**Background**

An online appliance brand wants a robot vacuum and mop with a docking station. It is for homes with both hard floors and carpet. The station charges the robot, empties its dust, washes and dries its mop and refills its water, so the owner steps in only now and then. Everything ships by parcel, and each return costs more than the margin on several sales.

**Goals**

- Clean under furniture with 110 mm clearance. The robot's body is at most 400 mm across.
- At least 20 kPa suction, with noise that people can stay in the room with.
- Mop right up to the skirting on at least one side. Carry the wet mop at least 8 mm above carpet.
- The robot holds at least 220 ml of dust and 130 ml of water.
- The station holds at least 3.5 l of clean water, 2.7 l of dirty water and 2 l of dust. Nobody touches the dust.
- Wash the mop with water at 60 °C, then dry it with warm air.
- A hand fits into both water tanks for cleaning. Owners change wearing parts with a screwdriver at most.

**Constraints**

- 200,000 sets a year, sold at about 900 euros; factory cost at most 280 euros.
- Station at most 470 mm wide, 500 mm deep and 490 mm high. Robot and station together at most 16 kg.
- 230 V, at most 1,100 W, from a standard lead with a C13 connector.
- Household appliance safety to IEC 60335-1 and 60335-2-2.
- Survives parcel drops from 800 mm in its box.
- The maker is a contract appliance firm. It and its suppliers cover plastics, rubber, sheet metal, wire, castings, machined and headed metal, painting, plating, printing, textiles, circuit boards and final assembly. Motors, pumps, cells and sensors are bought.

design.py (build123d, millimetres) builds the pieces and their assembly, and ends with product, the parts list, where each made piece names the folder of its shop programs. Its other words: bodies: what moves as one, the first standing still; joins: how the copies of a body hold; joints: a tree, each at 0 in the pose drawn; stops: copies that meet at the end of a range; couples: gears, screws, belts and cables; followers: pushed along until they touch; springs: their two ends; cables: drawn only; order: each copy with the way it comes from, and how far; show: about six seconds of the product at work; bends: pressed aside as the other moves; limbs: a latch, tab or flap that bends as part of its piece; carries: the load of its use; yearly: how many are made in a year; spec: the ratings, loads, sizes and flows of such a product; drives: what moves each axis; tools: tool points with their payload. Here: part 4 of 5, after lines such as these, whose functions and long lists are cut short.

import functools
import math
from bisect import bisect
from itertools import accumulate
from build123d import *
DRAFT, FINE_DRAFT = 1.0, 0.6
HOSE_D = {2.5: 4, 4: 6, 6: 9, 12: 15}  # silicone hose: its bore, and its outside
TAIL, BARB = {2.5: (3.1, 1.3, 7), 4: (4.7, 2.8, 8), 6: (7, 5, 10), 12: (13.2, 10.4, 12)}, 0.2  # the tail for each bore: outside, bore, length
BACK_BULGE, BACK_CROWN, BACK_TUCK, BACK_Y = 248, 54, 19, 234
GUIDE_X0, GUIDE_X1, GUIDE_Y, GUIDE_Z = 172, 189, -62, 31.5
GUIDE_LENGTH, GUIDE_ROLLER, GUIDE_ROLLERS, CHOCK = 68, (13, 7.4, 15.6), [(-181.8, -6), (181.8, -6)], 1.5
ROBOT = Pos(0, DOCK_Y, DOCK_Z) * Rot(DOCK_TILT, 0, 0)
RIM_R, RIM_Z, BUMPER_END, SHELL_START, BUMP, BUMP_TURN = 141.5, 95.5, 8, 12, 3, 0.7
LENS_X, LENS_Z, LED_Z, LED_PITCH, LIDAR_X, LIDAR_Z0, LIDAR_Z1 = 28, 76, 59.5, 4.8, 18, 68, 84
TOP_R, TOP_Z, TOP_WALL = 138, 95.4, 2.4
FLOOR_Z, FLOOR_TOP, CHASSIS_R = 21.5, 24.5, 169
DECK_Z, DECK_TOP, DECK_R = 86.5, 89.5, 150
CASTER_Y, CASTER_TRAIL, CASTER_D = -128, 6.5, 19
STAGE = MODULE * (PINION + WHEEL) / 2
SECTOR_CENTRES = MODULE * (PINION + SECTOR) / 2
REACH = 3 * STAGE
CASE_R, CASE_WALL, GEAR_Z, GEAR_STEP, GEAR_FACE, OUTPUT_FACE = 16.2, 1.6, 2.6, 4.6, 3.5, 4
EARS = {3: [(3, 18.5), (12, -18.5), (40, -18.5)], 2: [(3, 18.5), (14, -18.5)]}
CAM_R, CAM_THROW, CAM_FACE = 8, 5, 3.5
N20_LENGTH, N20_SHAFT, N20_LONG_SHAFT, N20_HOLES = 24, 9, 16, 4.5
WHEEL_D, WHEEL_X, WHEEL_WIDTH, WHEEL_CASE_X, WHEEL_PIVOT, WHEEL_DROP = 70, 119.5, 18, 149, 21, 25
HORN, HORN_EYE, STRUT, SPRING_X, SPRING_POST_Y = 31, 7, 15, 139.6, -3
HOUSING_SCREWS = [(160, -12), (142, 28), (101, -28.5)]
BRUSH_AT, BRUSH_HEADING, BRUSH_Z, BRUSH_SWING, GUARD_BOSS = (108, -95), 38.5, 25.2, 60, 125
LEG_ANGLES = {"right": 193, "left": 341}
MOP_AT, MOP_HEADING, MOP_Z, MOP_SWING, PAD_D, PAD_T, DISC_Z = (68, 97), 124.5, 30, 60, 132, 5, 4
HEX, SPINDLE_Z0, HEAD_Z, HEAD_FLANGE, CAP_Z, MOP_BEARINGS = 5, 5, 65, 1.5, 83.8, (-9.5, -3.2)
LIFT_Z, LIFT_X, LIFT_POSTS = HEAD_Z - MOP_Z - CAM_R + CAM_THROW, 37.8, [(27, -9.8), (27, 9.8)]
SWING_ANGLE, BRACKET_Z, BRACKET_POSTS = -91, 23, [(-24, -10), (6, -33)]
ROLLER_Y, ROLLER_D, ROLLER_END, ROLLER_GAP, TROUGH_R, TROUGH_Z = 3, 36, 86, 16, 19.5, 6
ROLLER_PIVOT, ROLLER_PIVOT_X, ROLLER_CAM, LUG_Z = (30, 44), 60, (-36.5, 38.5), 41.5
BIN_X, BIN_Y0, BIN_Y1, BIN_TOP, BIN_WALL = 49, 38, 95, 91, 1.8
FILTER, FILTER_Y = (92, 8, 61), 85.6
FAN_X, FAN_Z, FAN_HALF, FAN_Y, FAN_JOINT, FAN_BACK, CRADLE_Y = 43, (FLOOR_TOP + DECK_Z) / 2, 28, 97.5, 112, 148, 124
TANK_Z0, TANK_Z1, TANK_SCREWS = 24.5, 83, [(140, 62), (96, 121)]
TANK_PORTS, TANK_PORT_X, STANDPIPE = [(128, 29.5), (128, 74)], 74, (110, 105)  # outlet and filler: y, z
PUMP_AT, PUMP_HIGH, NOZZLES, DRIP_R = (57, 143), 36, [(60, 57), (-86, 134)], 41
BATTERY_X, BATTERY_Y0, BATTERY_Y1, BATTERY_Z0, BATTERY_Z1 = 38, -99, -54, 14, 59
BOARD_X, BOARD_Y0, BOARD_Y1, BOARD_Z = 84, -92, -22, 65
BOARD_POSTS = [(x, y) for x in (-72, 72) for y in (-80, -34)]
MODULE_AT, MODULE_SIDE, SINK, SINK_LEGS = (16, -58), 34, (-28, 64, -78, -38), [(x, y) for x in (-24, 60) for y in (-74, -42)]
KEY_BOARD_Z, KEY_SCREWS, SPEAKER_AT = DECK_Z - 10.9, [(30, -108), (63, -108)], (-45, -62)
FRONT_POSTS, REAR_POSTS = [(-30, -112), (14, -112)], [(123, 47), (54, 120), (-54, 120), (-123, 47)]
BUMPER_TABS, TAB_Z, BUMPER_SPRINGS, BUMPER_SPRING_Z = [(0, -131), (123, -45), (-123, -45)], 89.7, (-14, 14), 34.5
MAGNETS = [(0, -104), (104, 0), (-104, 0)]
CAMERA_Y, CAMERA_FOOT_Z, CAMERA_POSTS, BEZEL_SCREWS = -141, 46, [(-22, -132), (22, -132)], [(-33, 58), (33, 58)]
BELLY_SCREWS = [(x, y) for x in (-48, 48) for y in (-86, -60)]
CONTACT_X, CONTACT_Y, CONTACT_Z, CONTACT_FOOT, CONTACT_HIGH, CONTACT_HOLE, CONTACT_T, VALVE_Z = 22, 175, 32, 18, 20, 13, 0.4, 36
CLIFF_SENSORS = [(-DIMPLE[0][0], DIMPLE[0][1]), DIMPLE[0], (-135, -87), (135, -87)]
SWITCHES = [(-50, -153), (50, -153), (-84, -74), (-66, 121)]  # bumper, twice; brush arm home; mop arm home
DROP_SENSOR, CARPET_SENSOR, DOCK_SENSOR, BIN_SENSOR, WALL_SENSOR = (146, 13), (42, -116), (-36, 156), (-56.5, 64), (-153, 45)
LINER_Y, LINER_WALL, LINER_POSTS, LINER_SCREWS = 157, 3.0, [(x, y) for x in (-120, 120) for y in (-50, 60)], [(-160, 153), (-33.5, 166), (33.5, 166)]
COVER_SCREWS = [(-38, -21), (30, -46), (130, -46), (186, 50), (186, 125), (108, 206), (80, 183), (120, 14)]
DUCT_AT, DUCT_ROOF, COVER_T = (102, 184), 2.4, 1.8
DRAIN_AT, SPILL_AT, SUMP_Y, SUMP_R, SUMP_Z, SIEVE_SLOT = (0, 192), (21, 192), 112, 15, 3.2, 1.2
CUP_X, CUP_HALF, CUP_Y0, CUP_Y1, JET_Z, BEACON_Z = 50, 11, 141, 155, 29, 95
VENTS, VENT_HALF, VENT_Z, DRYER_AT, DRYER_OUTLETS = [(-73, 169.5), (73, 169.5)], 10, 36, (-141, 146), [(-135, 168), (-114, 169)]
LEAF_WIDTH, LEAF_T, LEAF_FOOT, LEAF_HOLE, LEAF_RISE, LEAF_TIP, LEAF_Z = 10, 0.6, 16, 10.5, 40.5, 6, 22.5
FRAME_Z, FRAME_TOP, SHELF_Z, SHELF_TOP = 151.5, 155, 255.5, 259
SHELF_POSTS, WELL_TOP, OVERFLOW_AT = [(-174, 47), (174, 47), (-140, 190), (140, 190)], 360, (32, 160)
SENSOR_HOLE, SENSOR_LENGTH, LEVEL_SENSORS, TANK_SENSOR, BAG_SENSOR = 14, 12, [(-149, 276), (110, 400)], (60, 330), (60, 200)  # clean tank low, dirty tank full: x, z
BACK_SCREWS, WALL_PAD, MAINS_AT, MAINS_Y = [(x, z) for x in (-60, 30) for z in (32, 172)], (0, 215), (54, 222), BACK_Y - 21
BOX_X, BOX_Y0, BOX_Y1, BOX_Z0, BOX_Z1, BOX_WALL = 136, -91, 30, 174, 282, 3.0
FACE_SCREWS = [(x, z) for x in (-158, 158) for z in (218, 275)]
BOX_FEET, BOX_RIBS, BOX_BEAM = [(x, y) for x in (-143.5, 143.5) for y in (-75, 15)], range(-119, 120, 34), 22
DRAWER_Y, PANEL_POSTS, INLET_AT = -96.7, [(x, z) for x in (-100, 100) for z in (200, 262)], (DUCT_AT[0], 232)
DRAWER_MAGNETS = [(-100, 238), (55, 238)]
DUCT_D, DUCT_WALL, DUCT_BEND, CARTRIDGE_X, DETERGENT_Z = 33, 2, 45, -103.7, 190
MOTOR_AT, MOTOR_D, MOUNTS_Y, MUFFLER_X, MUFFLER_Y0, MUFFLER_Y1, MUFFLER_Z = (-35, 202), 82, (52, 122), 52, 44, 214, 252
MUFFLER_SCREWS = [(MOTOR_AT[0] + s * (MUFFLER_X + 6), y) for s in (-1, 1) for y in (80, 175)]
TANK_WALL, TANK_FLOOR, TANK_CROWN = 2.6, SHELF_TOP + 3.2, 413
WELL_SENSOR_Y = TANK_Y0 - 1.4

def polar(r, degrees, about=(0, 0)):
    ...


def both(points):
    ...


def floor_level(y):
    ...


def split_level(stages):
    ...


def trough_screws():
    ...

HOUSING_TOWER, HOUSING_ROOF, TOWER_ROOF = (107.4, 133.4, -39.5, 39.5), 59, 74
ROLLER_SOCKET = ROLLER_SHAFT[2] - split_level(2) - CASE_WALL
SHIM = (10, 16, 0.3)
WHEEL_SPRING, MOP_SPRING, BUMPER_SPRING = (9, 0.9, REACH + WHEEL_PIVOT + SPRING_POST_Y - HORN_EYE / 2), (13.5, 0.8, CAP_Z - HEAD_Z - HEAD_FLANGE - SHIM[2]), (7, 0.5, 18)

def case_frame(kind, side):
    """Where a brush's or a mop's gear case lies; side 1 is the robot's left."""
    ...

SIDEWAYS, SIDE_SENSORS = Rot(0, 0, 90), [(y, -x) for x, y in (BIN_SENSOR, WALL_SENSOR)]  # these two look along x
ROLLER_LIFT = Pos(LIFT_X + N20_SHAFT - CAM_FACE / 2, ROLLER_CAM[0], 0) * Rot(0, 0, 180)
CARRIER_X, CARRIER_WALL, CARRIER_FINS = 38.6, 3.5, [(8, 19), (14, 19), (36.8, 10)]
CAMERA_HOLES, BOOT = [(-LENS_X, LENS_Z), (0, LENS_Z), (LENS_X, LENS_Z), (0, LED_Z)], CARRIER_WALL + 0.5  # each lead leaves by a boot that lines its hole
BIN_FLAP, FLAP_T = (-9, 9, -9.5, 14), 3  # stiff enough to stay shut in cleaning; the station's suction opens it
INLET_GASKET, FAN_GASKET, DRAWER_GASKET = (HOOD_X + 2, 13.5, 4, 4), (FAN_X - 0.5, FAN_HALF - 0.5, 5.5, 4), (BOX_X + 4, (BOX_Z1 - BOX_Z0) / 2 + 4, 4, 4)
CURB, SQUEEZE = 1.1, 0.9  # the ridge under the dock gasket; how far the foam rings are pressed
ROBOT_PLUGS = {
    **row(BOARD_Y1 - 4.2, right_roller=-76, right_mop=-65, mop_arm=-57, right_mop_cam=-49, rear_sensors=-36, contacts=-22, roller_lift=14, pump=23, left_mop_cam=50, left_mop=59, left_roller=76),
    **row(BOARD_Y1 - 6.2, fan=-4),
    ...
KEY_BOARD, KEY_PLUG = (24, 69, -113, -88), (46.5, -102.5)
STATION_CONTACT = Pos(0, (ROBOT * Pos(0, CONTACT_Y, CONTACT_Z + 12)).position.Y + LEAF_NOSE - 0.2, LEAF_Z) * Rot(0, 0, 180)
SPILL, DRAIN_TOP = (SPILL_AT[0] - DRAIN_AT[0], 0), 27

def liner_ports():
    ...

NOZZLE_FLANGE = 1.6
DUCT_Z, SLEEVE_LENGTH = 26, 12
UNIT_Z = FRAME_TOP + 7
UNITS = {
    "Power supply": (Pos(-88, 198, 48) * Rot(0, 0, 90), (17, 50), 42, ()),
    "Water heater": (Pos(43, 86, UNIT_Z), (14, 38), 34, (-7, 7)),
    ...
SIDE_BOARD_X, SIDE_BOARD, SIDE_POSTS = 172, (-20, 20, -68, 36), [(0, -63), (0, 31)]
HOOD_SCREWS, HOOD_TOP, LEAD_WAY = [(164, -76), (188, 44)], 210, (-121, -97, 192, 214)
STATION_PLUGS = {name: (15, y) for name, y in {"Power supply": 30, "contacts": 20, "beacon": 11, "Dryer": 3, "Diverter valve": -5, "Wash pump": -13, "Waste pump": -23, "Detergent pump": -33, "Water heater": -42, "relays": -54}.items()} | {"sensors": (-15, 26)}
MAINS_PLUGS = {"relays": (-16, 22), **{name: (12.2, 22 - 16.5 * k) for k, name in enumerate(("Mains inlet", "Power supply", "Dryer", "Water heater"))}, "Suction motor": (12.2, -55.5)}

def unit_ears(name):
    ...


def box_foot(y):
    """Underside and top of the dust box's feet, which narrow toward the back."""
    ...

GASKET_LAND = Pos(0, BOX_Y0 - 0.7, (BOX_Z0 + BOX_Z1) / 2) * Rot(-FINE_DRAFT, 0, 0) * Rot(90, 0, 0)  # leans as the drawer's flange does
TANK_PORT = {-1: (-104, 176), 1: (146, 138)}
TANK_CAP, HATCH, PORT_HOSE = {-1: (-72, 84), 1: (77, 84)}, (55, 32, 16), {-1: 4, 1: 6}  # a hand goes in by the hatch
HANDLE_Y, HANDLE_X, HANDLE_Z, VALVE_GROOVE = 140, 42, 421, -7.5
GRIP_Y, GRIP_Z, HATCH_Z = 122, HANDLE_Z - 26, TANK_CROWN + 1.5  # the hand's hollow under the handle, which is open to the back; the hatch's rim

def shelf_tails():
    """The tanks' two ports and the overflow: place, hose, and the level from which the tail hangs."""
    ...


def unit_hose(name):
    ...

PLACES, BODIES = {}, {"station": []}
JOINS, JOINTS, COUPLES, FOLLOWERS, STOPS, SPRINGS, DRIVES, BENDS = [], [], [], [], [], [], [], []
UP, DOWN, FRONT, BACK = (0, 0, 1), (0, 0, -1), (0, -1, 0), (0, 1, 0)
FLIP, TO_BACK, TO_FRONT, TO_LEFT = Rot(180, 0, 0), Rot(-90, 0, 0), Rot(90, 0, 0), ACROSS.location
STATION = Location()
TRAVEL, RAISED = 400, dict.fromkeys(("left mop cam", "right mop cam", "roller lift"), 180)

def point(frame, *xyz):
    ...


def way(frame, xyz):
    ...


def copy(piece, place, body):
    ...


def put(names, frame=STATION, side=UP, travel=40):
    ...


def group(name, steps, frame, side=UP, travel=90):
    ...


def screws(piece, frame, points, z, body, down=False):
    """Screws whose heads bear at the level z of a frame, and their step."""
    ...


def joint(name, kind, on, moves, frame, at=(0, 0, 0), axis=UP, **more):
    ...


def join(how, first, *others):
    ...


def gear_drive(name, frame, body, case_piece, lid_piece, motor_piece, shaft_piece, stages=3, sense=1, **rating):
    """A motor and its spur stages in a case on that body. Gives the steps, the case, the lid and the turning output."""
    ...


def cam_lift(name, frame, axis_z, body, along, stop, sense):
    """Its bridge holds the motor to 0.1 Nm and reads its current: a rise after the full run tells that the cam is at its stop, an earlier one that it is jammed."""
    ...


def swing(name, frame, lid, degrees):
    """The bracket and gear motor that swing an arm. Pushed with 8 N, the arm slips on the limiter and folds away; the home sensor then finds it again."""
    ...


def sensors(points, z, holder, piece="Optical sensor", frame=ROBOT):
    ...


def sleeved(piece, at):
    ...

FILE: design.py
def lay_caster():
    frame = ROBOT * Pos(0, CASTER_Y)
    axle = frame * Pos(0, CASTER_TRAIL, CASTER_D / 2) * TO_LEFT
    cowl, roller, pin = copy("Caster cowl", frame, "caster"), copy("Caster roller", axle, "caster roller"), copy("Caster pin", axle * Pos(0, 0, -12), "caster")
    join("press", pin, cowl)
    joint("caster", "hinge", "robot", "caster", frame, (0, 0, 28))
    joint("caster roller", "hinge", "caster", "caster roller", axle)
    washer = copy("Caster washer", frame * Pos(0, 0, 34.2), "caster")
    return [*group("caster", [put(cowl, frame), put(roller, frame, DOWN), put(pin, axle)], frame, DOWN), put(washer, frame), screws("Frame screw", frame, [(0, 0)], 35, "caster")]


def lay_wheel(side, s):
    arm, name = f"{side} suspension", f"{side} wheel"
    frame = ROBOT * Plane((s * WHEEL_CASE_X, -REACH, WHEEL_D / 2), x_dir=(0, 1, 0), z_dir=(-s, 0, 0)).location
    steps, case, _, axle, _ = gear_drive(name, frame, arm, f"{side.title()} wheel case", "Gear lid", "Wheel motor", "Wheel axle", sense=-s, rated=0.3, peak=0.6, speed=520)
    hub = frame * Pos(REACH, 0, WHEEL_CASE_X - WHEEL_X - WHEEL_WIDTH / 2)
    rim, tyre, pin = copy("Wheel rim", hub, name), copy("Tyre", hub, name), copy("Wheel pivot pin", frame * Pos(-WHEEL_PIVOT, 0, 6.4), arm)
    join("press", rim, axle, tyre), join("press", pin, case)
    steps += [*group(f"{name} with tyre", [put(rim, hub), put(tyre, hub, DOWN)], hub), put(pin, frame)]
    pivot_y, spring_z = -REACH - WHEEL_PIVOT, WHEEL_D / 2 + HORN
    joint(arm, "hinge", "robot", arm, ROBOT, (s * 130, pivot_y, WHEEL_D / 2), (-1, 0, 0), range=[0, WHEEL_DROP], after={**RAISED, "travel": TRAVEL}, lifted=True)
    housing, spring = copy(f"{side.title()} wheel housing", ROBOT, "robot"), copy("Wheel spring", ROBOT * Pos(s * SPRING_X, pivot_y + HORN_EYE / 2, spring_z) * TO_BACK, "robot")
    SPRINGS.append({"copy": spring, "from": [arm, point(ROBOT, s * SPRING_X, pivot_y + HORN_EYE / 2, spring_z)], "to": ["robot", point(ROBOT, s * SPRING_X, SPRING_POST_Y, spring_z)]})
    STOPS.extend({"joint": arm, "at": at, "between": [case, housing]} for at in (0, WHEEL_DROP))
    return [*group(f"{name} module", steps, ROBOT), put(housing, ROBOT, UP, 70), screws("Frame screw", ROBOT, [(s * x, y) for x, y in HOUSING_SCREWS], FLOOR_Z, "robot", True), put(spring, ROBOT), sensors([(s * DROP_SENSOR[0], DROP_SENSOR[1])], HOUSING_ROOF, housing)]


def lay_rollers():
    body = "roller housing"
    lift, cam = cam_lift("roller lift", ROBOT * ROLLER_LIFT, ROLLER_CAM[1], "robot", N20_SHAFT - CAM_FACE, "Chassis-1", DOWN)
    strap = ROBOT * ROLLER_LIFT * Pos(0, 0, ROLLER_CAM[1] + 5)
    lift += [put(copy("Motor strap", strap, "robot"), strap), screws("Lid screw", strap, LIFT_POSTS, 2, "robot")]
    housing = copy("Roller housing", ROBOT, body)
    joint(body, "hinge", "robot", body, ROBOT, (0, *ROLLER_PIVOT), (-1, 0, 0), range=[0, 8.8])
    FOLLOWERS.append({"joint": body, "between": [housing, cam], "toward": -1})
    steps, rollers = [put(housing, ROBOT)], []
    for side, s in (("left", 1), ("right", -1)):
        name, top = f"{side} roller", split_level(2) + CASE_WALL
        frame = ROBOT * Plane((s * (ROLLER_END + top), ROLLER_Y, ROLLER_D / 2 + 2 * STAGE), x_dir=DOWN, z_dir=(-s, 0, 0)).location
        drive, _, lid, shaft, _ = gear_drive(name, frame, body, "Roller case", "Roller lid", "Roller motor", "Roller shaft", 2, -s, rated=0.065, peak=0.18, speed=6000)
        root = frame * Pos(2 * STAGE, 0, top)
        seal, core, sleeve = copy("Hair seal", root * Pos(0, 0, 1.5), body), copy("Roller core", root, name), copy(f"{side.title()} roller", root, name)
        magnet = copy("Magnet", root * Pos(0, 0, ROLLER_SOCKET), name)
        join("glue", seal, lid), join("press", core, sleeve), join("glue", magnet, core), join("magnet", magnet, shaft)
        drive += [put(seal, root)]
        rollers += [{"group": name, "steps": [put(core, root), put(magnet, root, UP, 70), put(sleeve, root, UP, 90)]}, {"put": ["@" + name], "path": [way(root, (0, 0, ROLLER_GAP - 0.3)), way(ROBOT, (0, 0, -45))]}]
        pin = copy("Roller pivot pin", ROBOT * Pos(s * ROLLER_PIVOT_X - 6, *ROLLER_PIVOT) * TO_LEFT, body)
        join("press", pin, housing)
        steps += [put(pin, ROBOT, (s, 0, 0), 14), *group(f"{name} drive", drive, frame, DOWN, 110), screws("Lid screw", frame, trough_screws(), top - CASE_WALL, body, True)]
    guard = copy("Roller guard", ROBOT, body)
    join("snap", guard, housing)
    return [*lift, *group("roller module", steps + rollers, ROBOT), put(guard, ROBOT, DOWN)]


def mount_case(name, frame, steps, lid, arm, degrees):
    """The left case is screwed down; the right one swings."""
    if arm == "robot":
        return [*group(f"{name} drive", steps, frame), screws("Long screw", frame, EARS[3][::2], -3.2, arm, True)]
    return [*group(f"{name} drive", steps + swing(arm, frame, lid, degrees), frame), screws("Frame screw", frame, BRACKET_POSTS, BRACKET_Z + 2.5, "robot")]


def lay_brush(side, s):
    name, body, frame = f"{side} brush", "robot" if s > 0 else "brush arm", ROBOT * case_frame("brush", s)
    steps, _, lid, _, _ = gear_drive(name, frame, body, "Brush case", "Gear lid" if s > 0 else "Arm lid", "Brush motor", "Brush shaft", sense=-s, rated=0.08, peak=0.3, speed=1000)
    centre = ROBOT * Pos(s * BRUSH_AT[0], BRUSH_AT[1]) * Rot(0, 0, LEG_ANGLES[side])
    PLACES["Brush shaft"][-1] = centre * Pos(0, 0, BRUSH_Z)
    hub = copy("Brush hub", centre, name)
    brush = [put(hub, centre)]
    for k in range(3):
        place = centre * Rot(0, 0, 120 * k)
        leg, tuft = copy("Brush leg", place, name), copy("Bristle tuft", place, name)
        join("glue", leg, hub, tuft)
        brush += [put(leg, place), put(tuft, place, BACK, 10)]
    return mount_case(name, frame, steps, lid, body, BRUSH_SWING), [*group(name, brush, centre, DOWN), screws("Brush screw", centre, [(0, 0)], 14.6, name, True)]


def lay_mop(side, s):
    name, body, frame = f"{side} mop", "robot" if s > 0 else "mop arm", ROBOT * case_frame("mop", s)
    steps, _, lid, _, turn = gear_drive(name, frame, body, "Mop case", f"{side.title()} mop lid", "Mop motor", None, sense=-s, rated=0.25, peak=0.55, speed=1080)
    lift, cam = cam_lift(f"{name} cam", frame, LIFT_Z, body, 1.8, lid, UP)
    centre, riding = frame * Pos(REACH, 0, -MOP_Z) * Rot(0, 0, turn), f"{name} lift"
    spindle, head = copy("Mop spindle", centre, riding), copy("Spindle head", centre * Pos(0, 0, HEAD_Z), riding)
    seat_z = HEAD_Z + HEAD_FLANGE + SHIM[2]  # the spring stands on a loose washer, and the acetal head turns under that
    shim, spring, cap = copy("Thrust washer", centre * Pos(0, 0, HEAD_Z + HEAD_FLANGE), riding), copy("Mop spring", centre * Pos(0, 0, seat_z), body), copy("Lift cap", frame, body)
    joint(riding, "slide", name, riding, centre, (0, 0, MOP_Z), range=[0, 2 * CAM_THROW])
    FOLLOWERS.append({"joint": riding, "between": [head, cam], "toward": -1})
    SPRINGS.append({"copy": spring, "from": [riding, point(centre, 0, 0, seat_z)], "to": [body, point(centre, 0, 0, CAP_Z)]})
    lift += [*group(f"{name} spindle", [put(spindle, frame), put(head, frame)], frame), put(shim, frame), *group(f"{name} cap", [put(cap, frame), put(spring, frame, DOWN)], frame), screws("Lid screw", frame, LIFT_POSTS, LIFT_Z + 7, body)]
    disc, magnet, pad = copy("Mop disc", centre, riding), copy("Magnet", centre * Pos(0, 0, SPINDLE_Z0 - 3), riding), copy("Mop pad", centre * Pos(0, 0, DISC_Z - PAD_T), riding)  # the spring presses the pad on the floor
    join("press", head, spindle), join("rests", shim, head), join("press", spring, cap), join("glue", disc, magnet), join("magnet", magnet, spindle)
    join("glue", disc, pad)  # the pad holds by hook and loop, and peels off
    return mount_case(name, frame, steps, lid, body, MOP_SWING) + lift, group(name, [put(disc, frame), put(magnet, frame, DOWN), put(pad, frame, DOWN)], frame, DOWN)


def lay_fan():
    back = lambda y: ROBOT * Pos(0, y, FAN_Z) * TO_BACK
    face, hub = ROBOT * Pos(0, FAN_BACK - 30, FAN_Z) * TO_FRONT * Rot(0, 0, 90), ROBOT * Pos(0, FAN_JOINT + 4.5, FAN_Z) * TO_FRONT
    silencer, shroud, cradle = (copy(piece, back(y), "robot") for piece, y in (("Fan silencer", FAN_JOINT), ("Fan shroud", FAN_Y), ("Fan cradle", CRADLE_Y)))
    seal = copy("Fan gasket", back(FAN_Y) * Rot(-FINE_DRAFT, 0, 0) * Pos(0, 0, -FAN_GASKET[3]), "robot")
    motor, rotor, impeller = copy("Fan motor", face, "robot"), copy("Fan motor shaft", face, "fan"), copy("Impeller", hub, "fan")
    join("weld", shroud, silencer), join("press", cradle, silencer), join("glue", seal, shroud)
    joint("fan", "hinge", "robot", "fan", hub)
    DRIVES.append({"joint": "fan", "by": [motor, rotor], "rated": 0.01, "peak": 0.02, "speed": 480000, "brake": False})
    steps = [put(silencer, hub), put([motor, rotor, impeller], hub), screws("Motor screw", back(FAN_BACK), [(-8, 0), (8, 0)], 0, "robot"), put(shroud, hub), put(seal, hub), put(cradle, hub, DOWN)]
    return group("fan unit", steps, ROBOT)


def lay_bin():
    lean = lambda s: Rot(s * FINE_DRAFT, 0, 0)
    narrow = lambda z: (BIN_TOP - z) * math.tan(math.radians(FINE_DRAFT))
    box, lid, band = (copy(piece, ROBOT, "robot") for piece in ("Bin", "Bin lid", "Bin seal"))
    seal = copy("Inlet gasket", ROBOT * Pos(0, BIN_Y0 + narrow(42.5), 42.5) * lean(1) * TO_FRONT, "robot")
    lining = copy("Fan gasket", ROBOT * Pos(0, BIN_Y1 - BIN_WALL - narrow(56), 56) * lean(-1) * TO_FRONT, "robot")
    flap = copy("Bin flap", ROBOT * Pos(BIN_X - BIN_WALL - narrow(39), 69, 39) * Rot(0, FINE_DRAFT, 0) * TO_LEFT * Pos(0, 0, -FLAP_T), "robot")
    sieve = copy("Filter", ROBOT * Pos(0, FILTER_Y, FLOOR_TOP + BIN_WALL + 0.05) * lean(-1), "robot")
    join("glue", box, seal, lining, flap)  # the flap is glued along its top edge only, and bends there
    join("press", band, lid, box)
    BENDS.append([seal, "Roller housing-1"])
    steps = [put(box, ROBOT), put(seal, ROBOT, FRONT), put(lining, ROBOT, FRONT, 9), put(flap, ROBOT, (-1, 0, 0), 20), put(sieve, ROBOT * lean(-1), UP, 70)]
    return group("bin", steps + group("bin lid", [put(lid, ROBOT), put(band, ROBOT, DOWN)], ROBOT), ROBOT)


def lay_camera():
    out = lambda x, z: ROBOT * Pos(x, CAMERA_Y, z) * TO_FRONT
    bezel, lidar, bar = copy("Camera bezel", ROBOT, "robot"), copy("Lidar", ROBOT, "robot"), copy("Light bar", out(0, LED_Z), "robot")
    leds = [copy("Light bar LED", out((k - 2.5) * LED_PITCH, LED_Z) * Pos(0, 0, 18), "robot") for k in range(6)]
    bracket, eyes = copy("Camera carrier", ROBOT, "robot"), [[copy(piece, out(s * LENS_X, LENS_Z), "robot") for piece in ("Camera", "Camera lens")] for s in (-1, 1)]
    join("glue", bracket, lidar, bar, *(eye[0] for eye in eyes))
    steps = [put(bracket, ROBOT), *(put(names, ROBOT, FRONT) for names in (*eyes, lidar, [bar, *leds], bezel)), screws("Long screw", out(0, 0), BEZEL_SCREWS, -CARRIER_WALL, "robot", True)]
    return [*group("camera module", steps, ROBOT), screws("Frame screw", ROBOT, CAMERA_POSTS, CAMERA_FOOT_Z + 3.25, "robot")]


def lay_main_board():
    top = ROBOT * Pos(0, 0, BOARD_Z + 1.6)
    board, module, pad, sink = (copy(piece, place, "robot") for piece, place in (("Main board", top * Pos(0, 0, -1.6)), ("Vision module", top * Pos(*MODULE_AT)), ("Thermal pad", top * Pos(*MODULE_AT, 3)), ("Heat sink", top)))
    join("solder", module, board), join("glue", pad, module)  # the pad is only tacky
    steps = [*(put(name, ROBOT) for name in (board, module, pad, sink)), screws("Sink screw", ROBOT, SINK_LEGS, BOARD_Z, "robot", True)]
    return [*group("main board", steps, ROBOT), screws("Frame screw", top, BOARD_POSTS, 0, "robot")]


def lay_covers():
    deck, speaker, keys, board = copy("Deck", ROBOT, "robot"), copy("Speaker", ROBOT * Pos(*SPEAKER_AT, DECK_Z), "robot"), copy("Key strip", ROBOT, "robot"), copy("Key board", ROBOT * Pos(0, 0, KEY_BOARD_Z), "robot")
    low, high = ([copy("Magnet", ROBOT * Pos(x, y, TOP_Z - d), "robot") for x, y in MAGNETS] for d in (6, 3))
    bumper, top = copy("Bumper", ROBOT, "bumper"), copy("Clear top", ROBOT, "robot")
    join("glue", deck, speaker, *low), join("glue", top, *high)
    JOINS.extend([a, b, "magnet"] for a, b in zip(low, high))
    joint("bumper", "turn-slide", "robot", "bumper", ROBOT, (*BUMPER_TABS[0], TAB_Z + 1), BACK, about=way(ROBOT, UP), range={"slide": [0, BUMP], "turn": [-BUMP_TURN, BUMP_TURN]}, after={**RAISED, "travel": TRAVEL, "bumper.slide": BUMP / 2})
    bushes, springs = [copy("Guide bush", ROBOT * Pos(x, y), "robot") for x, y in BUMPER_TABS], []
    for x in BUMPER_SPRINGS:
        springs.append(copy("Bumper spring", ROBOT * Pos(x, -171, BUMPER_SPRING_Z) * TO_BACK, "robot"))
        SPRINGS.append({"copy": springs[-1], "from": ["bumper", point(ROBOT, x, -171, BUMPER_SPRING_Z)], "to": ["robot", point(ROBOT, x, -171 + BUMPER_SPRING[2], BUMPER_SPRING_Z)]})
    STOPS.extend({"joint": "bumper.slide", "at": at, "between": [bumper, bushes[0]]} for at in (0, BUMP))
    steps = group("deck", [put(deck, ROBOT), put(low, ROBOT), put(speaker, ROBOT, DOWN), put(keys, ROBOT, DOWN), put(board, ROBOT, DOWN), screws("Deck screw", ROBOT, KEY_SCREWS, KEY_BOARD_Z, "robot", True)], ROBOT)
    steps += [screws("Long screw", ROBOT, FRONT_POSTS, DECK_TOP, "robot"), put(copy("Rear shell", ROBOT, "robot"), ROBOT, UP, 80), screws("Deck screw", ROBOT, REAR_POSTS, TAB_Z + 2, "robot")]
    steps += [put(springs, ROBOT, FRONT, 20), {"put": [bumper], "path": [way(ROBOT, (0, -9, 0)), way(ROBOT, (0, 0, 90))]}, put(bushes, ROBOT), screws("Long screw", ROBOT, BUMPER_TABS, TAB_Z + 3.4, "robot")]
    return steps + lay_bin() + group("top", [put(top, ROBOT), put(high, ROBOT, DOWN)], ROBOT)


def lay_robot():
    chassis = copy("Chassis", ROBOT, "robot")
    joint("travel", "slide", "station", "robot", ROBOT, (0, 0, 0), FRONT, range=[0, TRAVEL], after=RAISED, lifts_off=True, comes_out=True)  # it drives and steers freely on its two wheels
    steps = [put(chassis, ROBOT), sensors(CLIFF_SENSORS + SWITCHES, FLOOR_TOP, chassis), sensors(SIDE_SENSORS, FLOOR_TOP, chassis, frame=ROBOT * SIDEWAYS)]
    steps += [sensors([DOCK_SENSOR], FLOOR_TOP, chassis, "Dock receiver"), *sleeved("Carpet sensor", CARPET_SENSOR), *lay_caster(), *lay_wheel("left", 1), *lay_wheel("right", -1), *lay_rollers()]
    tools = []
    for lay in (lay_brush, lay_mop):
        for side, s in (("left", 1), ("right", -1)):
            drive, tool = lay(side, s)
            steps, tools = steps + drive, tools + tool
    tank, lid = copy("Robot tank", ROBOT, "robot"), copy("Robot tank lid", ROBOT, "robot")
    valve = copy("Refill valve", ROBOT * Pos(0, 0, VALVE_Z) * TO_BACK, "robot")
    join("weld", lid, tank), join("snap", valve, chassis)
    steps += [*lay_fan(), *group("robot's tank", [put(tank, ROBOT), put(lid, ROBOT)], ROBOT), screws("Frame screw", ROBOT, TANK_SCREWS, FLOOR_Z, "robot", True), *sleeved("Dosing pump", PUMP_AT), put(valve, ROBOT)]
    steps += [put([copy("Contact", ROBOT * Pos(s * CONTACT_X, CONTACT_Y, CONTACT_Z), "robot") for s in (-1, 1)], ROBOT), screws("Lid screw", ROBOT, both([(CONTACT_X, CONTACT_Y - CONTACT_HOLE)]), CONTACT_Z + CONTACT_T, "robot")]
    steps += lay_main_board() + lay_camera()
    steps += [put(copy("Battery", ROBOT * Pos(0, (BATTERY_Y0 + BATTERY_Y1) / 2, BATTERY_Z0), "robot"), ROBOT, DOWN, 60), put(copy("Bottom cover", ROBOT, "robot"), ROBOT, DOWN), screws("Frame screw", ROBOT, BELLY_SCREWS, FLOOR_Z - 2, "robot", True)]
    return [{"group": "robot", "steps": steps + lay_covers() + tools}, {"put": ["@robot"], "path": [way(ROBOT, move) for move in ((0, -30, 0), (0, 0, 2.5), (0, -420, 0))]}]  # over the skids

def lay_station():
    fixed = lambda piece, place=STATION: copy(piece, place, "station")
    base, cover, board, liner, frame = (fixed(piece) for piece in ("Base", "Duct cover", "Washboard", "Dock liner", "Frame"))
    drain, port = fixed("Drain pipe", Pos(*DRAIN_AT, SUMP_Z)), fixed("Dock gasket", ROBOT * Pos(0, ROLLER_Y, CURB))
    join("rests", board, base), join("glue", base, drain, port)
    BENDS.append([port, "Roller guard-1"])
    contacts = [fixed("Dock contact", STATION_CONTACT * Pos(s * CONTACT_X, 0)) for s in (1, -1)]
    steps = [put(base), put(cover, side=DOWN), screws("Cover screw", STATION, COVER_SCREWS, 0.1, "station", True), put([board, drain, port])]
    steps += [put(contacts), screws("Lid screw", STATION_CONTACT, both([(CONTACT_X, -LEAF_HOLE)]), LEAF_T, "station")]
    for side, at in zip(("right", "left"), GUIDE_ROLLERS):
        name, top = f"{side} guide roller", GUIDE_Z + GUIDE_ROLLER[2] + 0.4
        joint(name, "hinge", "station", name, STATION, (*at, GUIDE_Z + 8))
        steps += [put(copy("Guide roller", Pos(*at, GUIDE_Z + 0.05), name)), put(fixed("Guide washer", Pos(*at, top))), screws("Frame screw", STATION, [at], top + 0.8, "station")]
    sleeves = [fixed("Duct sleeve", place) for place in (Pos(*DUCT_AT, DUCT_Z), Pos(INLET_AT[0], BOX_Y1 + BOX_WALL + 2, INLET_AT[1]) * TO_BACK)]
    steps.append(put(sleeves[0]))
    wall = lambda x, z: Pos(x, LINER_Y + LINER_WALL + 0.3 - z * math.tan(math.radians(DRAFT)), z) * TO_BACK
    fittings = [*(fixed("Nozzle", wall(x, z)) for x, z in liner_ports()), fixed("Beacon", wall(0, BEACON_Z) * Pos(0, 0, -3))]
    join("glue", liner, *fittings)
    steps += [*group("liner", [put(liner), put(fittings, side=BACK)], STATION, UP, 60), *(screws("Frame screw", STATION, [(x, y)], floor_level(y) + 2.6, "station") for x, y in LINER_SCREWS)]
    units = [[put(fixed(name, place)), screws("Frame screw", STATION, unit_ears(name), place.position.Z + 2, "station")] for name, (place, *_) in UNITS.items()]
    steps += [*units[0], put(frame), screws("Frame screw", STATION, LINER_POSTS, FRAME_TOP, "station"), *(step for unit in units[1:] for step in unit)]
    for name, s in (("Control board", -1), ("Mains board", 1)):
        steps += [put(fixed(name, place := Pos(s * SIDE_BOARD_X, 0, UNIT_Z))), screws("Frame screw", place, SIDE_POSTS, 1.6, "station")]
    steps += [put(fixed("Mains cover"), travel=60), screws("Frame screw", STATION, HOOD_SCREWS, UNIT_Z + 2, "station")]
    eye = fixed("Presence sensor", Pos(BAG_SENSOR[0], BOX_Y1, BAG_SENSOR[1]) * TO_BACK)  # it sees the bag only while the drawer is shut
    duct, needle = [fixed(f"{side} duct half") for side in ("Left", "Right")], fixed("Nozzle", Pos(CARTRIDGE_X, BOX_Y1 + BOX_WALL, DETERGENT_Z) * TO_BACK)
    box, seal = fixed("Dust box"), fixed("Drawer gasket", GASKET_LAND)
    rings = [fixed(piece, Pos(x, y, z) * TO_FRONT) for piece, (x, z), y in (("Bag gasket", INLET_AT, BOX_Y1), ("Motor gasket", MOTOR_AT, MOUNTS_Y[0]))]
    motor, mounts = fixed("Suction motor", Pos(MOTOR_AT[0], MOUNTS_Y[0], MOTOR_AT[1]) * TO_BACK), [fixed("Motor mount", Pos(MOTOR_AT[0], y + 12, MOTOR_AT[1]) * TO_FRONT) for y in MOUNTS_Y]
    catches = [fixed("Drawer magnet", Pos(x, BOX_Y1 - 1.5, z) * TO_BACK) for x, z in DRAWER_MAGNETS]
    join("glue", box, seal, rings[0], *catches), join("glue", rings[1], motor), join("press", motor, *mounts), join("glue", box, needle, eye), join("weld", *duct)
    join("press", sleeves[0], base, *duct), join("press", sleeves[1], box, *duct)
    steps += group("dust duct", [put(duct[0]), put(duct[1], side=(-1, 0, 0)), put(sleeves[1], side=FRONT)], STATION, UP, 150)
    steps += group("dust box", [put(box), put([needle, eye], side=BACK), put([*catches, rings[0]], side=FRONT, travel=140)], STATION, FRONT, 160)
    steps += [*(screws("Frame screw", STATION, [(x, y)], box_foot(y)[1] + 0.03, "station") for x, y in BOX_FEET), put(seal, side=FRONT)]
    steps += [*group("suction unit", [put(motor), put(mounts[0], side=FRONT), put(mounts[1], side=BACK), put(rings[1], side=FRONT)], STATION), put(fixed("Muffler"), travel=110), screws("Frame screw", STATION, MUFFLER_SCREWS, UNIT_Z + 2.5, "station")]
    steps += [put(fixed("Front shell"), side=FRONT, travel=250), screws("Frame screw", TO_FRONT, FACE_SCREWS, -BOX_Y0 - 3, "station", True)]
    shelf = fixed("Tank shelf")
    probes = [fixed(piece, Pos(x, WELL_SENSOR_Y, z) * TO_FRONT) for piece, points in (("Level sensor", LEVEL_SENSORS), ("Presence sensor", [TANK_SENSOR])) for x, z in points]
    join("glue", shelf, *probes)
    steps += [*group("tank shelf", [put(shelf), put(probes, side=FRONT)], STATION, UP, 190), screws("Shell screw", STATION, SHELF_POSTS, SHELF_TOP, "station")]
    shell, inlet = fixed("Back shell"), fixed("Mains inlet", Pos(MAINS_AT[0], MAINS_Y, MAINS_AT[1]) * TO_BACK)
    join("snap", inlet, shell)
    steps += [put(shell, side=BACK, travel=260), screws("Shell screw", TO_FRONT, BACK_SCREWS, 5.5 - BACK_Y, "station", True), put(inlet, side=BACK)]
    for kind, side, flow in (("Clean", -1, "Outlet"), ("Dirty", 1, "Inlet")):
        tank, lid, cap = fixed(f"{kind} tank"), fixed(f"{kind} tank lid"), fixed("Tank cap", Pos(*TANK_CAP[side], HATCH_Z))
        valve, ring = fixed(f"{flow} valve", port := Pos(*TANK_PORT[side], TANK_FLOOR)), fixed("Valve O-ring", port * Pos(0, 0, VALVE_GROOVE))
        join("weld", tank, lid, valve), join("press", cap, lid), join("rests", tank, "Tank shelf-1")
        steps += group(f"{kind.lower()} tank", [put(tank), put(valve, side=DOWN), put(ring, side=DOWN), put(lid), put(cap)], STATION, UP, 190)
    lid = fixed("Station lid")
    join("rests", lid, shell)  # it lifts off, so it cannot fall on hands at the tanks
    drawer, panel, tab, bag = (copy(piece, STATION, "drawer") for piece in ("Drawer", "Front panel", "Panel tab", "Dust bag"))
    cartridge = copy("Detergent cartridge", STATION, "drawer")
    keepers = [copy("Drawer magnet", Pos(x, BOX_Y1 - 1.5, z) * TO_FRONT, "drawer") for x, z in DRAWER_MAGNETS]
    join("glue", drawer, *keepers), join("glue", panel, tab, drawer), join("rests", bag, drawer), join("rests", cartridge, drawer)
    joint("drawer", "slide", "station", "drawer", STATION, (0, BOX_Y0, BOX_Z0), FRONT, range=[0, 200], comes_out=True, holds_by=[keepers[0], catches[0]])  # two pairs of magnets press it on its gaskets
    steps += [put(lid, travel=80)]
    steps += group("drawer", [put(drawer), put(keepers, side=BACK), put(panel, side=FRONT), put(tab, side=FRONT), put(bag, travel=110), put(cartridge, travel=110)], STATION, FRONT, 220)
    return steps + [put(fixed("Ramp"), side=DOWN)]  # it comes loose, and the station is set down on its hooks


ORDER = lay_station() + lay_robot()


# ---------------------------------------------------------------- cables and hoses
# Robot: the pack gives 14.4 V, 12 A through the main board's fuse and power switch, which the first key latches on and a long press or a low pack lets go.
# The contacts bring 20 V, 3 A to the charger, which needs no controller. Pack or contacts feed 5 V, 3 A (vision module, lidar, light, amplifier),
# and that feeds 3.3 V, 0.8 A (controller, cameras, sensors, encoders).
# Mops (1.1 A), brushes (0.9 A), wheels and swing motors (0.6 A) each have a DRV8871 bridge that limits them to that, and a two-core lead; the wheels' leads carry
# their encoders too. The three lifts (92 mA) each have a DRV8870 whose shunt the controller reads. It holds the wheels to 0.5 m/s2, half of what would rear the laden robot.
# Fan (6 A) and rollers (1 A) have their own drivers, and take 14.4 V, speed and tacho by four cores. Pump and light hang on transistors.
# The plugs of pump (PH, three ways), light (GH, three) and keys (GH, five) each have an empty way, so that no lead fits a socket with other supply pins.
# Cliff, bump, wall, drop, home, bin, dock and carpet sensors go to the controller's inputs. Cliff, bump, drop or a key stops all drives.
# Station: 230 V goes from the inlet to the mains board's 6.3 A fuse; its relays switch suction motor, water heater and dryer, and the control board locks the first two against each other.
# Motor and heater each have an earth wire from the inlet; supply and dryer are double insulated.
# The power supply gives 20 V, 4.5 A to the control board, which switches the contacts, three pumps, the valve, the blower, the beacon and the relays, and makes 3.3 V for the sensors.
# Its inputs are clean tank low, dirty tank full, dirty tank in place, bag in place, thermistor and turbidity. Each of the first three stops the wash.
# It washes in doses of 120 ml, which the tray holds, and gives the next only when the turbidity sensor has seen the last one leave.
# While the water heater runs, it switches the contacts off, so that charging pauses.

CABLES, LEFT, RIGHT = [], (1, 0, 0), (-1, 0, 0)
WIRE, RED, GREY, EARTH, HOSE, FLAT = "black rubber", "#b02a20 rubber", "#8c8f93 rubber", "#8fb534 rubber", "#d9e4e8 rubber", "#c98a2b plastic"
PAIR, PAIR_AND_SIGNALS = (RED, WIRE), (RED, WIRE, GREY)


def cable(frame, d, finish, start, end, via):
    """start, end: body, point and the way out of it. The points between lie on the end's body. Several finishes give as many cores, side by side."""
    points = [Vector(q) for q in (start[1], *via, end[1])]
    ways = [Vector(start[2]), *(((b - a).normalized() + (c - b).normalized()).normalized() for a, b, c in zip(points, points[1:], points[2:])), -Vector(end[2])]
    bodies, cores = [start[0], *[end[0]] * (len(points) - 1)], finish if isinstance(finish, tuple) else (finish,)
    sides = list(accumulate(ways, lambda side, w: (side - w * side.dot(w)).normalized(), initial=Vector(1, 0.1, 0)))[1:]
    for k, colour in enumerate(cores):
        u, v = polar((0, 0.52, 0.6)[len(cores) - 1] * d, 360 * k / len(cores))
        CABLES.append({"d": d, "finish": colour, "through": [[body, point(frame, *(q + side * u + w.cross(side) * v)), way(frame, tuple(w))] for body, q, w, side in zip(bodies, points, ways, sides)]})


def on(body, frame, at, out):
    return body, point(frame, *at), way(frame, out)


def socket(name, pin=0):
    return "robot", (ROBOT_PLUGS[name][0] + 1.25 * pin, ROBOT_PLUGS[name][1], BOARD_Z + 1.6), UP


def sensor(at, z=FLOOR_TOP + 7):
    return "robot", (*at, z), UP


def control(name, along=0):
    return "station", (STATION_PLUGS[name][0] - SIDE_BOARD_X, STATION_PLUGS[name][1] + along, UNIT_Z + 1.6), UP


def mains(name):
    return "station", (MAINS_PLUGS[name][0] + SIDE_BOARD_X, MAINS_PLUGS[name][1], UNIT_Z + 1.6), UP


def terminal(name, x=0):
    place, (side, half), high, tails = UNITS[name]
    if name == "Dryer":
        return on("station", place, (-side, x, high - 12), RIGHT)
    return on("station", place, (x, 4, high) if tails else (x, -half, high - 12), UP if tails else FRONT)


def tail(name, k):
    place, (_, half), high, tails = UNITS[name]
    return on("station", place, (tails[k], half - 8 + TAIL[unit_hose(name)][2], high - 7), BACK)


def nozzle(k):
    x, z = liner_ports()[k]
    return "station", (x, LINER_Y + LINER_WALL + 0.3 + NOZZLE_FLANGE + TAIL[4][2] - z * math.tan(math.radians(DRAFT)), z), BACK


def tip(body, at, hose, root, way):
    """The end of an upright hose tail."""
    return body, (*at, root + way * TAIL[hose][2]), (0, 0, way)


def shelf_tip(k):
    return tip("station", *shelf_tails()[k], -1)


def pump_tip(side):
    return tip("robot", (PUMP_AT[0] + 3.5 * side, PUMP_AT[1]), 2.5, FLOOR_TOP + PUMP_HIGH, 1)


def tank_tip(k):
    return "robot", (TANK_PORT_X - TAIL[2.5][2], *TANK_PORTS[k]), RIGHT


def probe(at):
    return "station", (at[0], WELL_SENSOR_Y - SENSOR_LENGTH, at[1]), FRONT


def inlet(x, z):
    return "station", (MAINS_AT[0] + x, MAINS_Y - 17, MAINS_AT[1] + z), FRONT


cable(ROBOT, 1.7, PAIR, ("robot", (-24, BATTERY_Y0 + 3.6, BATTERY_Z1), UP), socket("battery"), [(-18, -108, 74), (-35, -100, 84), (-42, -89.5, 81), (-41, -87.5, 70)])  # battery
cable(ROBOT, 1.7, PAIR_AND_SIGNALS, ("robot", (0, FAN_BACK - 2, FAN_Z), BACK), socket("fan"), [(-16, 165.5, 57), (-53.5, 144.5, 65.5), (-59, 89.5, 73.5), (-48.5, 31.5, 79), (-17.5, -12.5, 83.5), (-10, -27, 81), (-8.5, -30, 76)])  # fan
cable(ROBOT, 1.3, PAIR_AND_SIGNALS, ("left suspension", (96, -44, 45.4), UP), socket("left wheel"), [(96.5, -43, 63), (102, -46, 76), (97, -54, 83), (85, -57, 81)])  # left wheel
cable(ROBOT, 1.2, PAIR_AND_SIGNALS, ("roller housing", (ROLLER_END - 40, ROLLER_Y - 5, ROLLER_D / 2 + 2 * STAGE), RIGHT), socket("left roller"), [(32, -6, 59), (32.5, -15.5, 75), (50.5, -23.5, 84.5), (70, -26, 79)])  # left roller
cable(ROBOT, 1.1, PAIR, on("robot", case_frame("brush", 1), (0, 4, 49), UP), socket("left brush"), [(67.5, -118.5, 82.5), (71.5, -107, 85), (77.5, -91.5, 77)])  # left brush
cable(ROBOT, 1.2, PAIR, on("robot", case_frame("mop", 1), (-12.2, 0, 45), RIGHT), socket("left mop"), [(107.5, 29.5, 77), (100, 9.5, 81.5), (74, -15.5, 84), (62.5, -24, 76.5)])  # left mop
cable(ROBOT, 0.9, PAIR, on("robot", case_frame("mop", 1), (16, 0, LIFT_Z + 5), UP), socket("left mop cam"), [(85.5, 64.5, 76.5), (76, 41.5, 84), (63.5, 9, 84.5), (52.5, -20, 78.5)])  # left mop cam
cable(ROBOT, 0.3, FLAT, ("robot", (LENS_X, CAMERA_Y + BOOT, LENS_Z), BACK), ("robot", (ROBOT_PLUGS["left camera"][0], BOARD_Y0 + 2, BOARD_Z + 2.4), FRONT), [(19, -111.5, 71.5)])  # left camera
cable(ROBOT, 1.8, RED, ("robot", (CONTACT_X, CONTACT_Y - CONTACT_FOOT + 1, CONTACT_Z + CONTACT_T), UP), socket("contacts", 1), [(32.5, 155.5, 57.5), (47.5, 146, 72), (58, 129, 78), (60, 99, 78.5), (58.5, 62.5, 75.5), (51, 38.5, 75), (35, 19.5, 77), (4, -5, 81.5), (-17, -23, 76)])  # left contact
cable(ROBOT, 1.2, GREY, sensor((DROP_SENSOR[0], DROP_SENSOR[1]), HOUSING_ROOF + 7), socket("rear sensors", 1), [(139.5, 11, 78.5), (117, 4, 85), (73.5, -5, 80.5), (26.5, -7, 81.5), (-10.5, -13, 80), (-32, -24.5, 73.5)])  # left drop sensor
cable(ROBOT, 1.3, PAIR_AND_SIGNALS, ("right suspension", (-96, -44, 45.4), UP), socket("right wheel"), [(-96.5, -43, 63), (-102, -46, 76), (-97, -54, 83), (-85, -57, 81)])  # right wheel
cable(ROBOT, 1.2, PAIR_AND_SIGNALS, ("roller housing", (-(ROLLER_END - 40), ROLLER_Y - 5, ROLLER_D / 2 + 2 * STAGE), LEFT), socket("right roller"), [(-31.5, -6, 59), (-32, -15.5, 74.5), (-49.5, -23.5, 84.5), (-69.5, -26, 79.5)])  # right roller
cable(ROBOT, 1.1, PAIR, on("brush arm", case_frame("brush", -1), (0, -4, 49), UP), socket("right brush"), [(-69, -117, 83.5), (-76, -96.5, 81.5)])  # right brush
cable(ROBOT, 1.2, PAIR, on("mop arm", case_frame("mop", -1), (-12.2, 0, 45), RIGHT), socket("right mop"), [(-107.5, 31.5, 76.5), (-100.5, 9.5, 81.5), (-79.5, -14, 84.5), (-68.5, -23.5, 77.5)])  # right mop
cable(ROBOT, 0.9, PAIR, on("mop arm", case_frame("mop", -1), (16, 0, LIFT_Z + 5), UP), socket("right mop cam"), [(-84, 64.5, 77), (-70, 50, 84), (-71, 32, 80), (-84, 16, 78), (-78, -3, 75), (-58, -11, 74), (-50, -21, 77)])  # right mop cam
cable(ROBOT, 0.3, FLAT, ("robot", (-LENS_X, CAMERA_Y + BOOT, LENS_Z), BACK), ("robot", (ROBOT_PLUGS["right camera"][0], BOARD_Y0 + 2, BOARD_Z + 2.4), FRONT), [(-6.5, -100, 68.5)])  # right camera
cable(ROBOT, 1.8, WIRE, ("robot", (-CONTACT_X, CONTACT_Y - CONTACT_FOOT + 1, CONTACT_Z + CONTACT_T), UP), socket("contacts", -1), [(-46.5, 147, 53), (-63, 116, 58), (-54, 59, 63), (-48, 32.5, 69), (-29.5, -17, 81.5)])  # right contact
cable(ROBOT, 1.2, GREY, sensor((-DROP_SENSOR[0], DROP_SENSOR[1]), HOUSING_ROOF + 7), socket("rear sensors", -2), [(-140.5, 11, 78), (-116.5, 2, 85), (-72.5, -14.5, 82), (-44.5, -24, 77.5)])  # right drop sensor
cable(ROBOT, 0.9, PAIR, on("robot", case_frame("brush", -1), (*polar(SECTOR_CENTRES, SWING_ANGLE), BRACKET_Z + 2.5 + N20_LENGTH), UP), socket("brush arm"), [(-58.5, -105, 84), (-66.5, -94, 83)])  # brush arm
cable(ROBOT, 0.8, PAIR, on("robot", case_frame("mop", -1), (*polar(SECTOR_CENTRES, SWING_ANGLE), BRACKET_Z + 2.5 + N20_LENGTH), UP), socket("mop arm"), [(-78.5, 40.5, 84), (-76, 29.5, 85), (-65, -2, 78), (-58, -22.5, 74)])  # mop arm
cable(ROBOT, 0.9, PAIR, on("robot", ROLLER_LIFT, (LIFT_X - N20_LENGTH, 0, ROLLER_CAM[1]), RIGHT), socket("roller lift"), [(41.5, -34.5, 40.5), (50.5, -27.5, 50.5), (46.5, -19, 71), (28, -22.5, 80.5), (17.5, -25, 76)])  # roller lift
cable(ROBOT, 0.9, PAIR, ("robot", (PUMP_AT[0], PUMP_AT[1] - 8, FLOOR_TOP + PUMP_HIGH - 6), FRONT), socket("pump"), [(60, 119, 61.5), (59.5, 104, 69), (54.5, 50, 69), (38.5, 14, 72), (24, -22.5, 74.5)])  # pump
cable(ROBOT, 2, GREY, ("robot", (0, CAMERA_Y + BOOT, LENS_Z), BACK), socket("lidar"), [(12.5, -101.5, 82), (19, -91, 76.5)])  # lidar
cable(ROBOT, 0.8, PAIR, ("robot", (0, CAMERA_Y + BOOT, LED_Z), BACK), socket("light"), [(5.5, -115, 66), (19, -98, 74), (29, -89.5, 72)])  # light
cable(ROBOT, 0.8, PAIR, ("robot", (SPEAKER_AT[0] + 7, SPEAKER_AT[1], DECK_Z - 5), LEFT), socket("speaker"), [(-31, -67.5, 81.5), (-37, -81, 81.5), (-51, -92.5, 81), (-47, -102, 79), (-29.5, -99, 79), (-18, -91, 75.5)])  # speaker
cable(ROBOT, 1.2, GREY, ("robot", (*KEY_PLUG, KEY_BOARD_Z), DOWN), socket("keys"), [(50, -104.5, 68), (66, -106, 65), (85, -104, 67), (89, -95, 75), (76, -84, 79), (62, -84.5, 76)])  # keys
cable(ROBOT, 1.2, GREY, sensor(CLIFF_SENSORS[0]), socket("front sensors", -1), [(-32.5, -149, 39), (-35.5, -121.5, 47), (-46, -103.5, 74.5), (-54.5, -92.5, 76)])  # cliff sensor
cable(ROBOT, 1.2, GREY, sensor(CLIFF_SENSORS[1]), socket("front sensors", 1), [(29, -149.5, 39.5), (12, -130, 42.5), (-6.5, -113.5, 55.5), (-35.5, -97.5, 79), (-50, -90.5, 77.5)])  # cliff sensor
cable(ROBOT, 1.2, GREY, sensor(CLIFF_SENSORS[2]), socket("front sensors", -4), [(-119, -87, 63.5), (-85, -87.5, 82), (-67.5, -87.5, 77.5)])  # cliff sensor
cable(ROBOT, 1.2, GREY, sensor(CLIFF_SENSORS[3]), socket("front sensors", 3), [(119, -88, 47.5), (49.5, -101.5, 66), (40, -101, 67), (36.5, -100, 70), (26.5, -101.5, 72.5), (-37.5, -99.5, 80)])  # cliff sensor
cable(ROBOT, 1.2, GREY, sensor(SWITCHES[0]), socket("front sensors", -2), [(-50.5, -147.5, 51), (-53, -122, 77), (-56, -102.5, 81.5), (-58.5, -91.5, 76)])  # bump switch
cable(ROBOT, 1.2, GREY, sensor(SWITCHES[1]), socket("front sensors", 2), [(38, -124.5, 60.5), (12.5, -102, 71), (-22, -97, 80), (-47, -90.5, 78.5)])  # bump switch
cable(ROBOT, 1.2, GREY, sensor(SWITCHES[2]), socket("front sensors", -3), [(-85.5, -77, 45.5), (-83.5, -90.5, 69.5), (-75, -92.5, 76.5), (-65, -90, 75.5)])  # brush arm home
cable(ROBOT, 1.2, GREY, sensor(CARPET_SENSOR, FLOOR_TOP + 12), socket("front sensors", 0), [(35, -117, 52), (9.5, -116.5, 66.5), (-25.5, -101, 74), (-52, -90.5, 75.5)])  # carpet sensor
cable(ROBOT, 1.2, GREY, sensor(SWITCHES[3]), socket("rear sensors", -1), [(-63.5, 115, 48), (-59.5, 97.5, 56), (-56, 58.5, 62), (-51.5, 32, 70.5), (-43, -5.5, 82.5), (-39, -20.5, 78)])  # mop arm home
cable(ROBOT, 1.2, GREY, sensor(BIN_SENSOR), socket("rear sensors", 0), [(-56.5, 59, 46.5), (-50.5, 32, 68.5), (-41.5, -6, 81.5), (-37, -22, 76)])  # bin sensor
cable(ROBOT, 1.2, GREY, sensor(DOCK_SENSOR), socket("rear sensors", 2), [(-42, 154, 41.5), (-61.5, 142.5, 52.5), (-72.5, 123, 58.5), (-61, 89.5, 63), (-59, 54, 66), (-52, 26.5, 70.5), (-40.5, -6, 79), (-35.5, -21.5, 75.5)])  # dock receiver
cable(ROBOT, 1.2, GREY, sensor(WALL_SENSOR), socket("rear sensors", -3), [(-120.5, 52, 58), (-80, 16.5, 71.5)])  # wall sensor
cable(ROBOT, HOSE_D[2.5], HOSE, tank_tip(0), pump_tip(1), [(57, 128.5, 36), (57.5, 126.5, 50.5), (67.5, 115.5, 64.5), (70.5, 118, 78.5), (66, 132, 83.5)])  # tank to pump
cable(ROBOT, HOSE_D[2.5], HOSE, ("robot", (10, 153.4, VALVE_Z), LEFT), tank_tip(1), [(41.5, 153, 53), (52, 134, 71.5), (63.5, 128.5, 74)])  # refill
cable(ROBOT, HOSE_D[2.5], HOSE, pump_tip(-1), tip("robot", NOZZLES[0], 2.5, FLOOR_TOP, 1), [(54, 138.5, 79.5), (51, 128.5, 82.5), (46, 115.5, 72), (49.5, 108, 63), (59, 62, 42)])  # pump to left pad
cable(ROBOT, HOSE_D[2.5], HOSE, pump_tip(-1), tip("robot", NOZZLES[1], 2.5, FLOOR_TOP, 1), [(46, 149, 81), (11.5, 159.5, 71.5), (-50, 153.5, 69.5), (-72.5, 143.5, 60)])  # pump to right pad

cable(STATION, HOSE_D[4], HOSE, shelf_tip(0), tail("Wash pump", 1), [(-102, 184, 221), (-87, 215, 215), (-46, 225, 216), (20, 213, 211), (45, 183, 196)])  # clean tank to wash pump
cable(STATION, HOSE_D[4], HOSE, tail("Wash pump", 0), tail("Water heater", 0), [(74, 125, 185), (68, 138, 184), (55, 144, 185), (42, 139, 187)])  # wash pump to heater
cable(STATION, HOSE_D[4], HOSE, tail("Water heater", 1), tail("Diverter valve", 1), [(54, 140, 181), (71, 144, 166), (94, 129, 164), (106, 100, 188)])  # heater to valve
cable(STATION, HOSE_D[6], HOSE, tip("station", DRAIN_AT, 6, SUMP_Z + DRAIN_TOP, 1), tail("Waste pump", 0), [(52, 179, 142), (95, 157, 171), (131, 136, 188)])  # drain to waste pump
cable(STATION, HOSE_D[6], HOSE, tail("Waste pump", 1), shelf_tip(1), [(153, 131, 198), (150, 140, 210), (147, 141, 225)])  # waste pump to dirty tank
cable(STATION, HOSE_D[6], HOSE, shelf_tip(2), tip("station", SPILL_AT, 6, SUMP_Z + DRAIN_TOP, 1), [(30, 182, 167), (25, 197, 108)])  # the tank well's overflow
cable(STATION, HOSE_D[12], HOSE, tip("station", DRYER_OUTLETS[0], 12, UNIT_Z, -1), tip("station", VENTS[0], 12, VENT_Z, 1), [(-121, 168, 112), (-87, 169, 86)])  # warm air to the right pad
cable(STATION, HOSE_D[12], HOSE, tip("station", DRYER_OUTLETS[1], 12, UNIT_Z, -1), tip("station", VENTS[1], 12, VENT_Z, 1), [(-88, 170, 107), (21, 172, 108), (51, 171, 93)])  # warm air to the left pad
cable(STATION, HOSE_D[4], HOSE, tail("Diverter valve", 0), nozzle(0), [(85, 141, 184), (4, 189, 103), (-19, 188, 62), (-47, 188, 35)])  # valve to jet
cable(STATION, HOSE_D[4], HOSE, tail("Diverter valve", 0), nozzle(1), [(66, 136, 164), (38, 168, 158), (19, 176, 137), (-1, 184, 101), (-22, 181, 69), (-40, 183, 37)])  # valve to jet
cable(STATION, HOSE_D[4], HOSE, tail("Diverter valve", 0), nozzle(2), [(86, 132, 199), (77, 163, 187), (70, 186, 148), (65, 188, 88), (48, 189, 41)])  # valve to jet
cable(STATION, HOSE_D[4], HOSE, tail("Diverter valve", 0), nozzle(3), [(75, 128, 193), (61, 147, 189), (58, 185, 148), (56, 184, 78), (56, 184, 38)])  # valve to jet
cable(STATION, HOSE_D[4], HOSE, tail("Diverter valve", 2), nozzle(4), [(112, 113, 191), (81, 174, 180), (61, 193, 147), (35, 187, 92), (6, 184, 61)])  # valve to refill spout
cable(STATION, HOSE_D[4], HOSE, ("station", (CARTRIDGE_X, BOX_Y1 + BOX_WALL + NOZZLE_FLANGE + TAIL[4][2], DETERGENT_Z), BACK), tail("Detergent pump", 1), [(-103, 56, 183), (-99, 58, 169), (-91, 47, 159), (-77, 34, 161), (-44, 34, 162), (5, 37, 171), (22, 46, 183), (44, 73, 204), (61, 81, 205), (90, 88, 202), (148, 119, 207), (170, 130, 193), (182, 123, 184)])  # detergent
cable(STATION, HOSE_D[4], HOSE, tail("Detergent pump", 0), tail("Wash pump", 1), [(160, 128, 178), (133, 126, 178), (100, 125, 182)])  # detergent into the wash water
cable(STATION, 5, WIRE, inlet(0, -3), mains("Mains inlet"), [(92, 148, 204), (146, 91, 219), (162, 38, 202), (184, 23, 187)])  # mains
cable(STATION, 3.6, WIRE, terminal("Power supply", 8), mains("Power supply"), [(6, 193, 122), (43, 170, 155), (77, 133, 163), (124, 82, 167), (132, 52, 164), (161, 39, 183), (181, 12, 193)])  # mains to the supply
cable(STATION, 2.0, PAIR, on("station", UNITS["Power supply"][0], (0, 30, 42), UP), control("Power supply"), [(-108, 198, 156), (-99, 182, 175), (-95, 120, 178), (-132, 71, 179), (-155, 35, 181)])  # 20 V
cable(STATION, 3.2, WIRE, ("station", (MOTOR_AT[0] + 32, 100, MOTOR_AT[1]), LEFT), mains("Suction motor"), [(6, 99, 197), (8, 100, 168), (20, 95, 164), (35, 76, 193), (92, 58, 197), (107, 57, 201), (122, 54, 202), (152, 46, 204), (161, -16, 197), (182, -51, 188)])  # suction motor
cable(STATION, 4, WIRE, terminal("Water heater", 6), mains("Water heater"), [(58, 82, 212), (97, 50, 207), (156, 40, 195), (171, -4, 195), (182, -23, 191)])  # water heater
cable(STATION, 3.4, WIRE, terminal("Dryer", 14), mains("Dryer"), [(-127, 77, 215), (-105, 54, 228), (-94, 45, 228), (25, 42, 226), (69, 42, 220), (99, 42, 197), (158, 37, 188), (164, 17, 186), (182, -7, 189)])  # dryer's heater
cable(STATION, 2.2, EARTH, inlet(2, 5), terminal("Water heater"), [(54, 134, 226)])  # earth of the heater
cable(STATION, 2.2, EARTH, inlet(-2, 5), ("station", (MOTOR_AT[0] + 32, 105, MOTOR_AT[1]), LEFT), [(35, 142, 185), (20, 106, 162), (12, 103, 167)])  # earth of the motor
cable(STATION, 1.6, GREY, terminal("Water heater", -6), control("Water heater"), [(14, 43, 199), (-39, 42, 172), (-107, -2, 160), (-147, -26, 168), (-156, -39, 170)])  # thermistor
cable(STATION, 1.2, PAIR, terminal("Dryer", -10), control("Dryer"), [(-156, 22, 189)])  # blower
cable(STATION, 1.2, PAIR, terminal("Wash pump"), control("Wash pump"), [(72, 76, 204), (42, 53, 201), (-1, 40, 186), (-45, 40, 176), (-84, 42, 175), (-136, 37, 182), (-158, 19, 185), (-161, -3, 180)])  # wash pump
cable(STATION, 1.4, PAIR, terminal("Waste pump"), control("Waste pump"), [(139, 82, 212), (115, 70, 210), (89, 60, 202), (44, 46, 191), (3, 40, 181), (-33, 39, 175), (-74, 41, 172), (-124, 43, 178), (-150, 33, 185), (-161, 13, 187), (-161, -14, 180)])  # waste pump
cable(STATION, 1.2, PAIR, terminal("Detergent pump"), control("Detergent pump"), [(157, 81, 205), (113, 77, 206), (79, 76, 216), (9, 42, 244), (-57, 40, 245), (-125, 40, 239), (-147, 29, 226)])  # detergent pump
cable(STATION, 1.2, PAIR, terminal("Diverter valve"), control("Diverter valve"), [(95, 68, 210), (86, 66, 209), (32, 44, 216), (-37, 41, 225), (-77, 41, 219), (-134, 38, 208), (-148, 23, 200)])  # diverter valve
cable(STATION, 2.6, GREY, mains("relays"), control("relays"), [(158, 33, 178), (152, 42, 182), (111, 41, 173), (46, 34, 164), (33, 35, 162), (-4, 25, 160), (-63, 9, 160), (-94, -3, 161), (-132, -23, 159), (-145, -27, 163), (-154, -43, 175)])  # relays
cable(STATION, 1.6, GREY, ("station", (0, LINER_Y + LINER_WALL + 7.6, BEACON_Z), BACK), control("beacon"), [(-38, 186, 107), (-100, 206, 152), (-97, 170, 187), (-99, 114, 192), (-122, 64, 191)])  # beacon
cable(STATION, 2, RED, on("station", STATION_CONTACT, (CONTACT_X, 1.5 - LEAF_FOOT, LEAF_T), UP), control("contacts"), [(-57, 171, 69), (-100, 198, 150), (-99, 193, 164), (-92, 133, 171), (-107, 83, 170)])  # contact
cable(STATION, 2, WIRE, on("station", STATION_CONTACT, (-CONTACT_X, 1.5 - LEAF_FOOT, LEAF_T), UP), control("contacts"), [(-20, 173, 64), (-43, 178, 88), (-100, 203, 154), (-95, 182, 181), (-99, 117, 188), (-150, 57, 189), (-156, 40, 187)])  # contact
cable(STATION, 1.6, GREY, probe(LEVEL_SENSORS[0]), control("sensors", -1), [(-162, 19, 227)])  # clean tank low
cable(STATION, 1.6, GREY, probe(LEVEL_SENSORS[1]), control("sensors", 1), [(90, 12, 388), (57, 14, 370), (-20, 15, 355), (-81, 15, 321), (-145, 15, 288), (-170, 15, 241)])  # dirty tank full
cable(STATION, 1.6, GREY, probe(TANK_SENSOR), control("sensors", 3), [(50, 13, 324), (18, 16, 312), (-116, 22, 302), (-136, 22, 286), (-155, 23, 254), (-180, 28, 216)])  # dirty tank in place
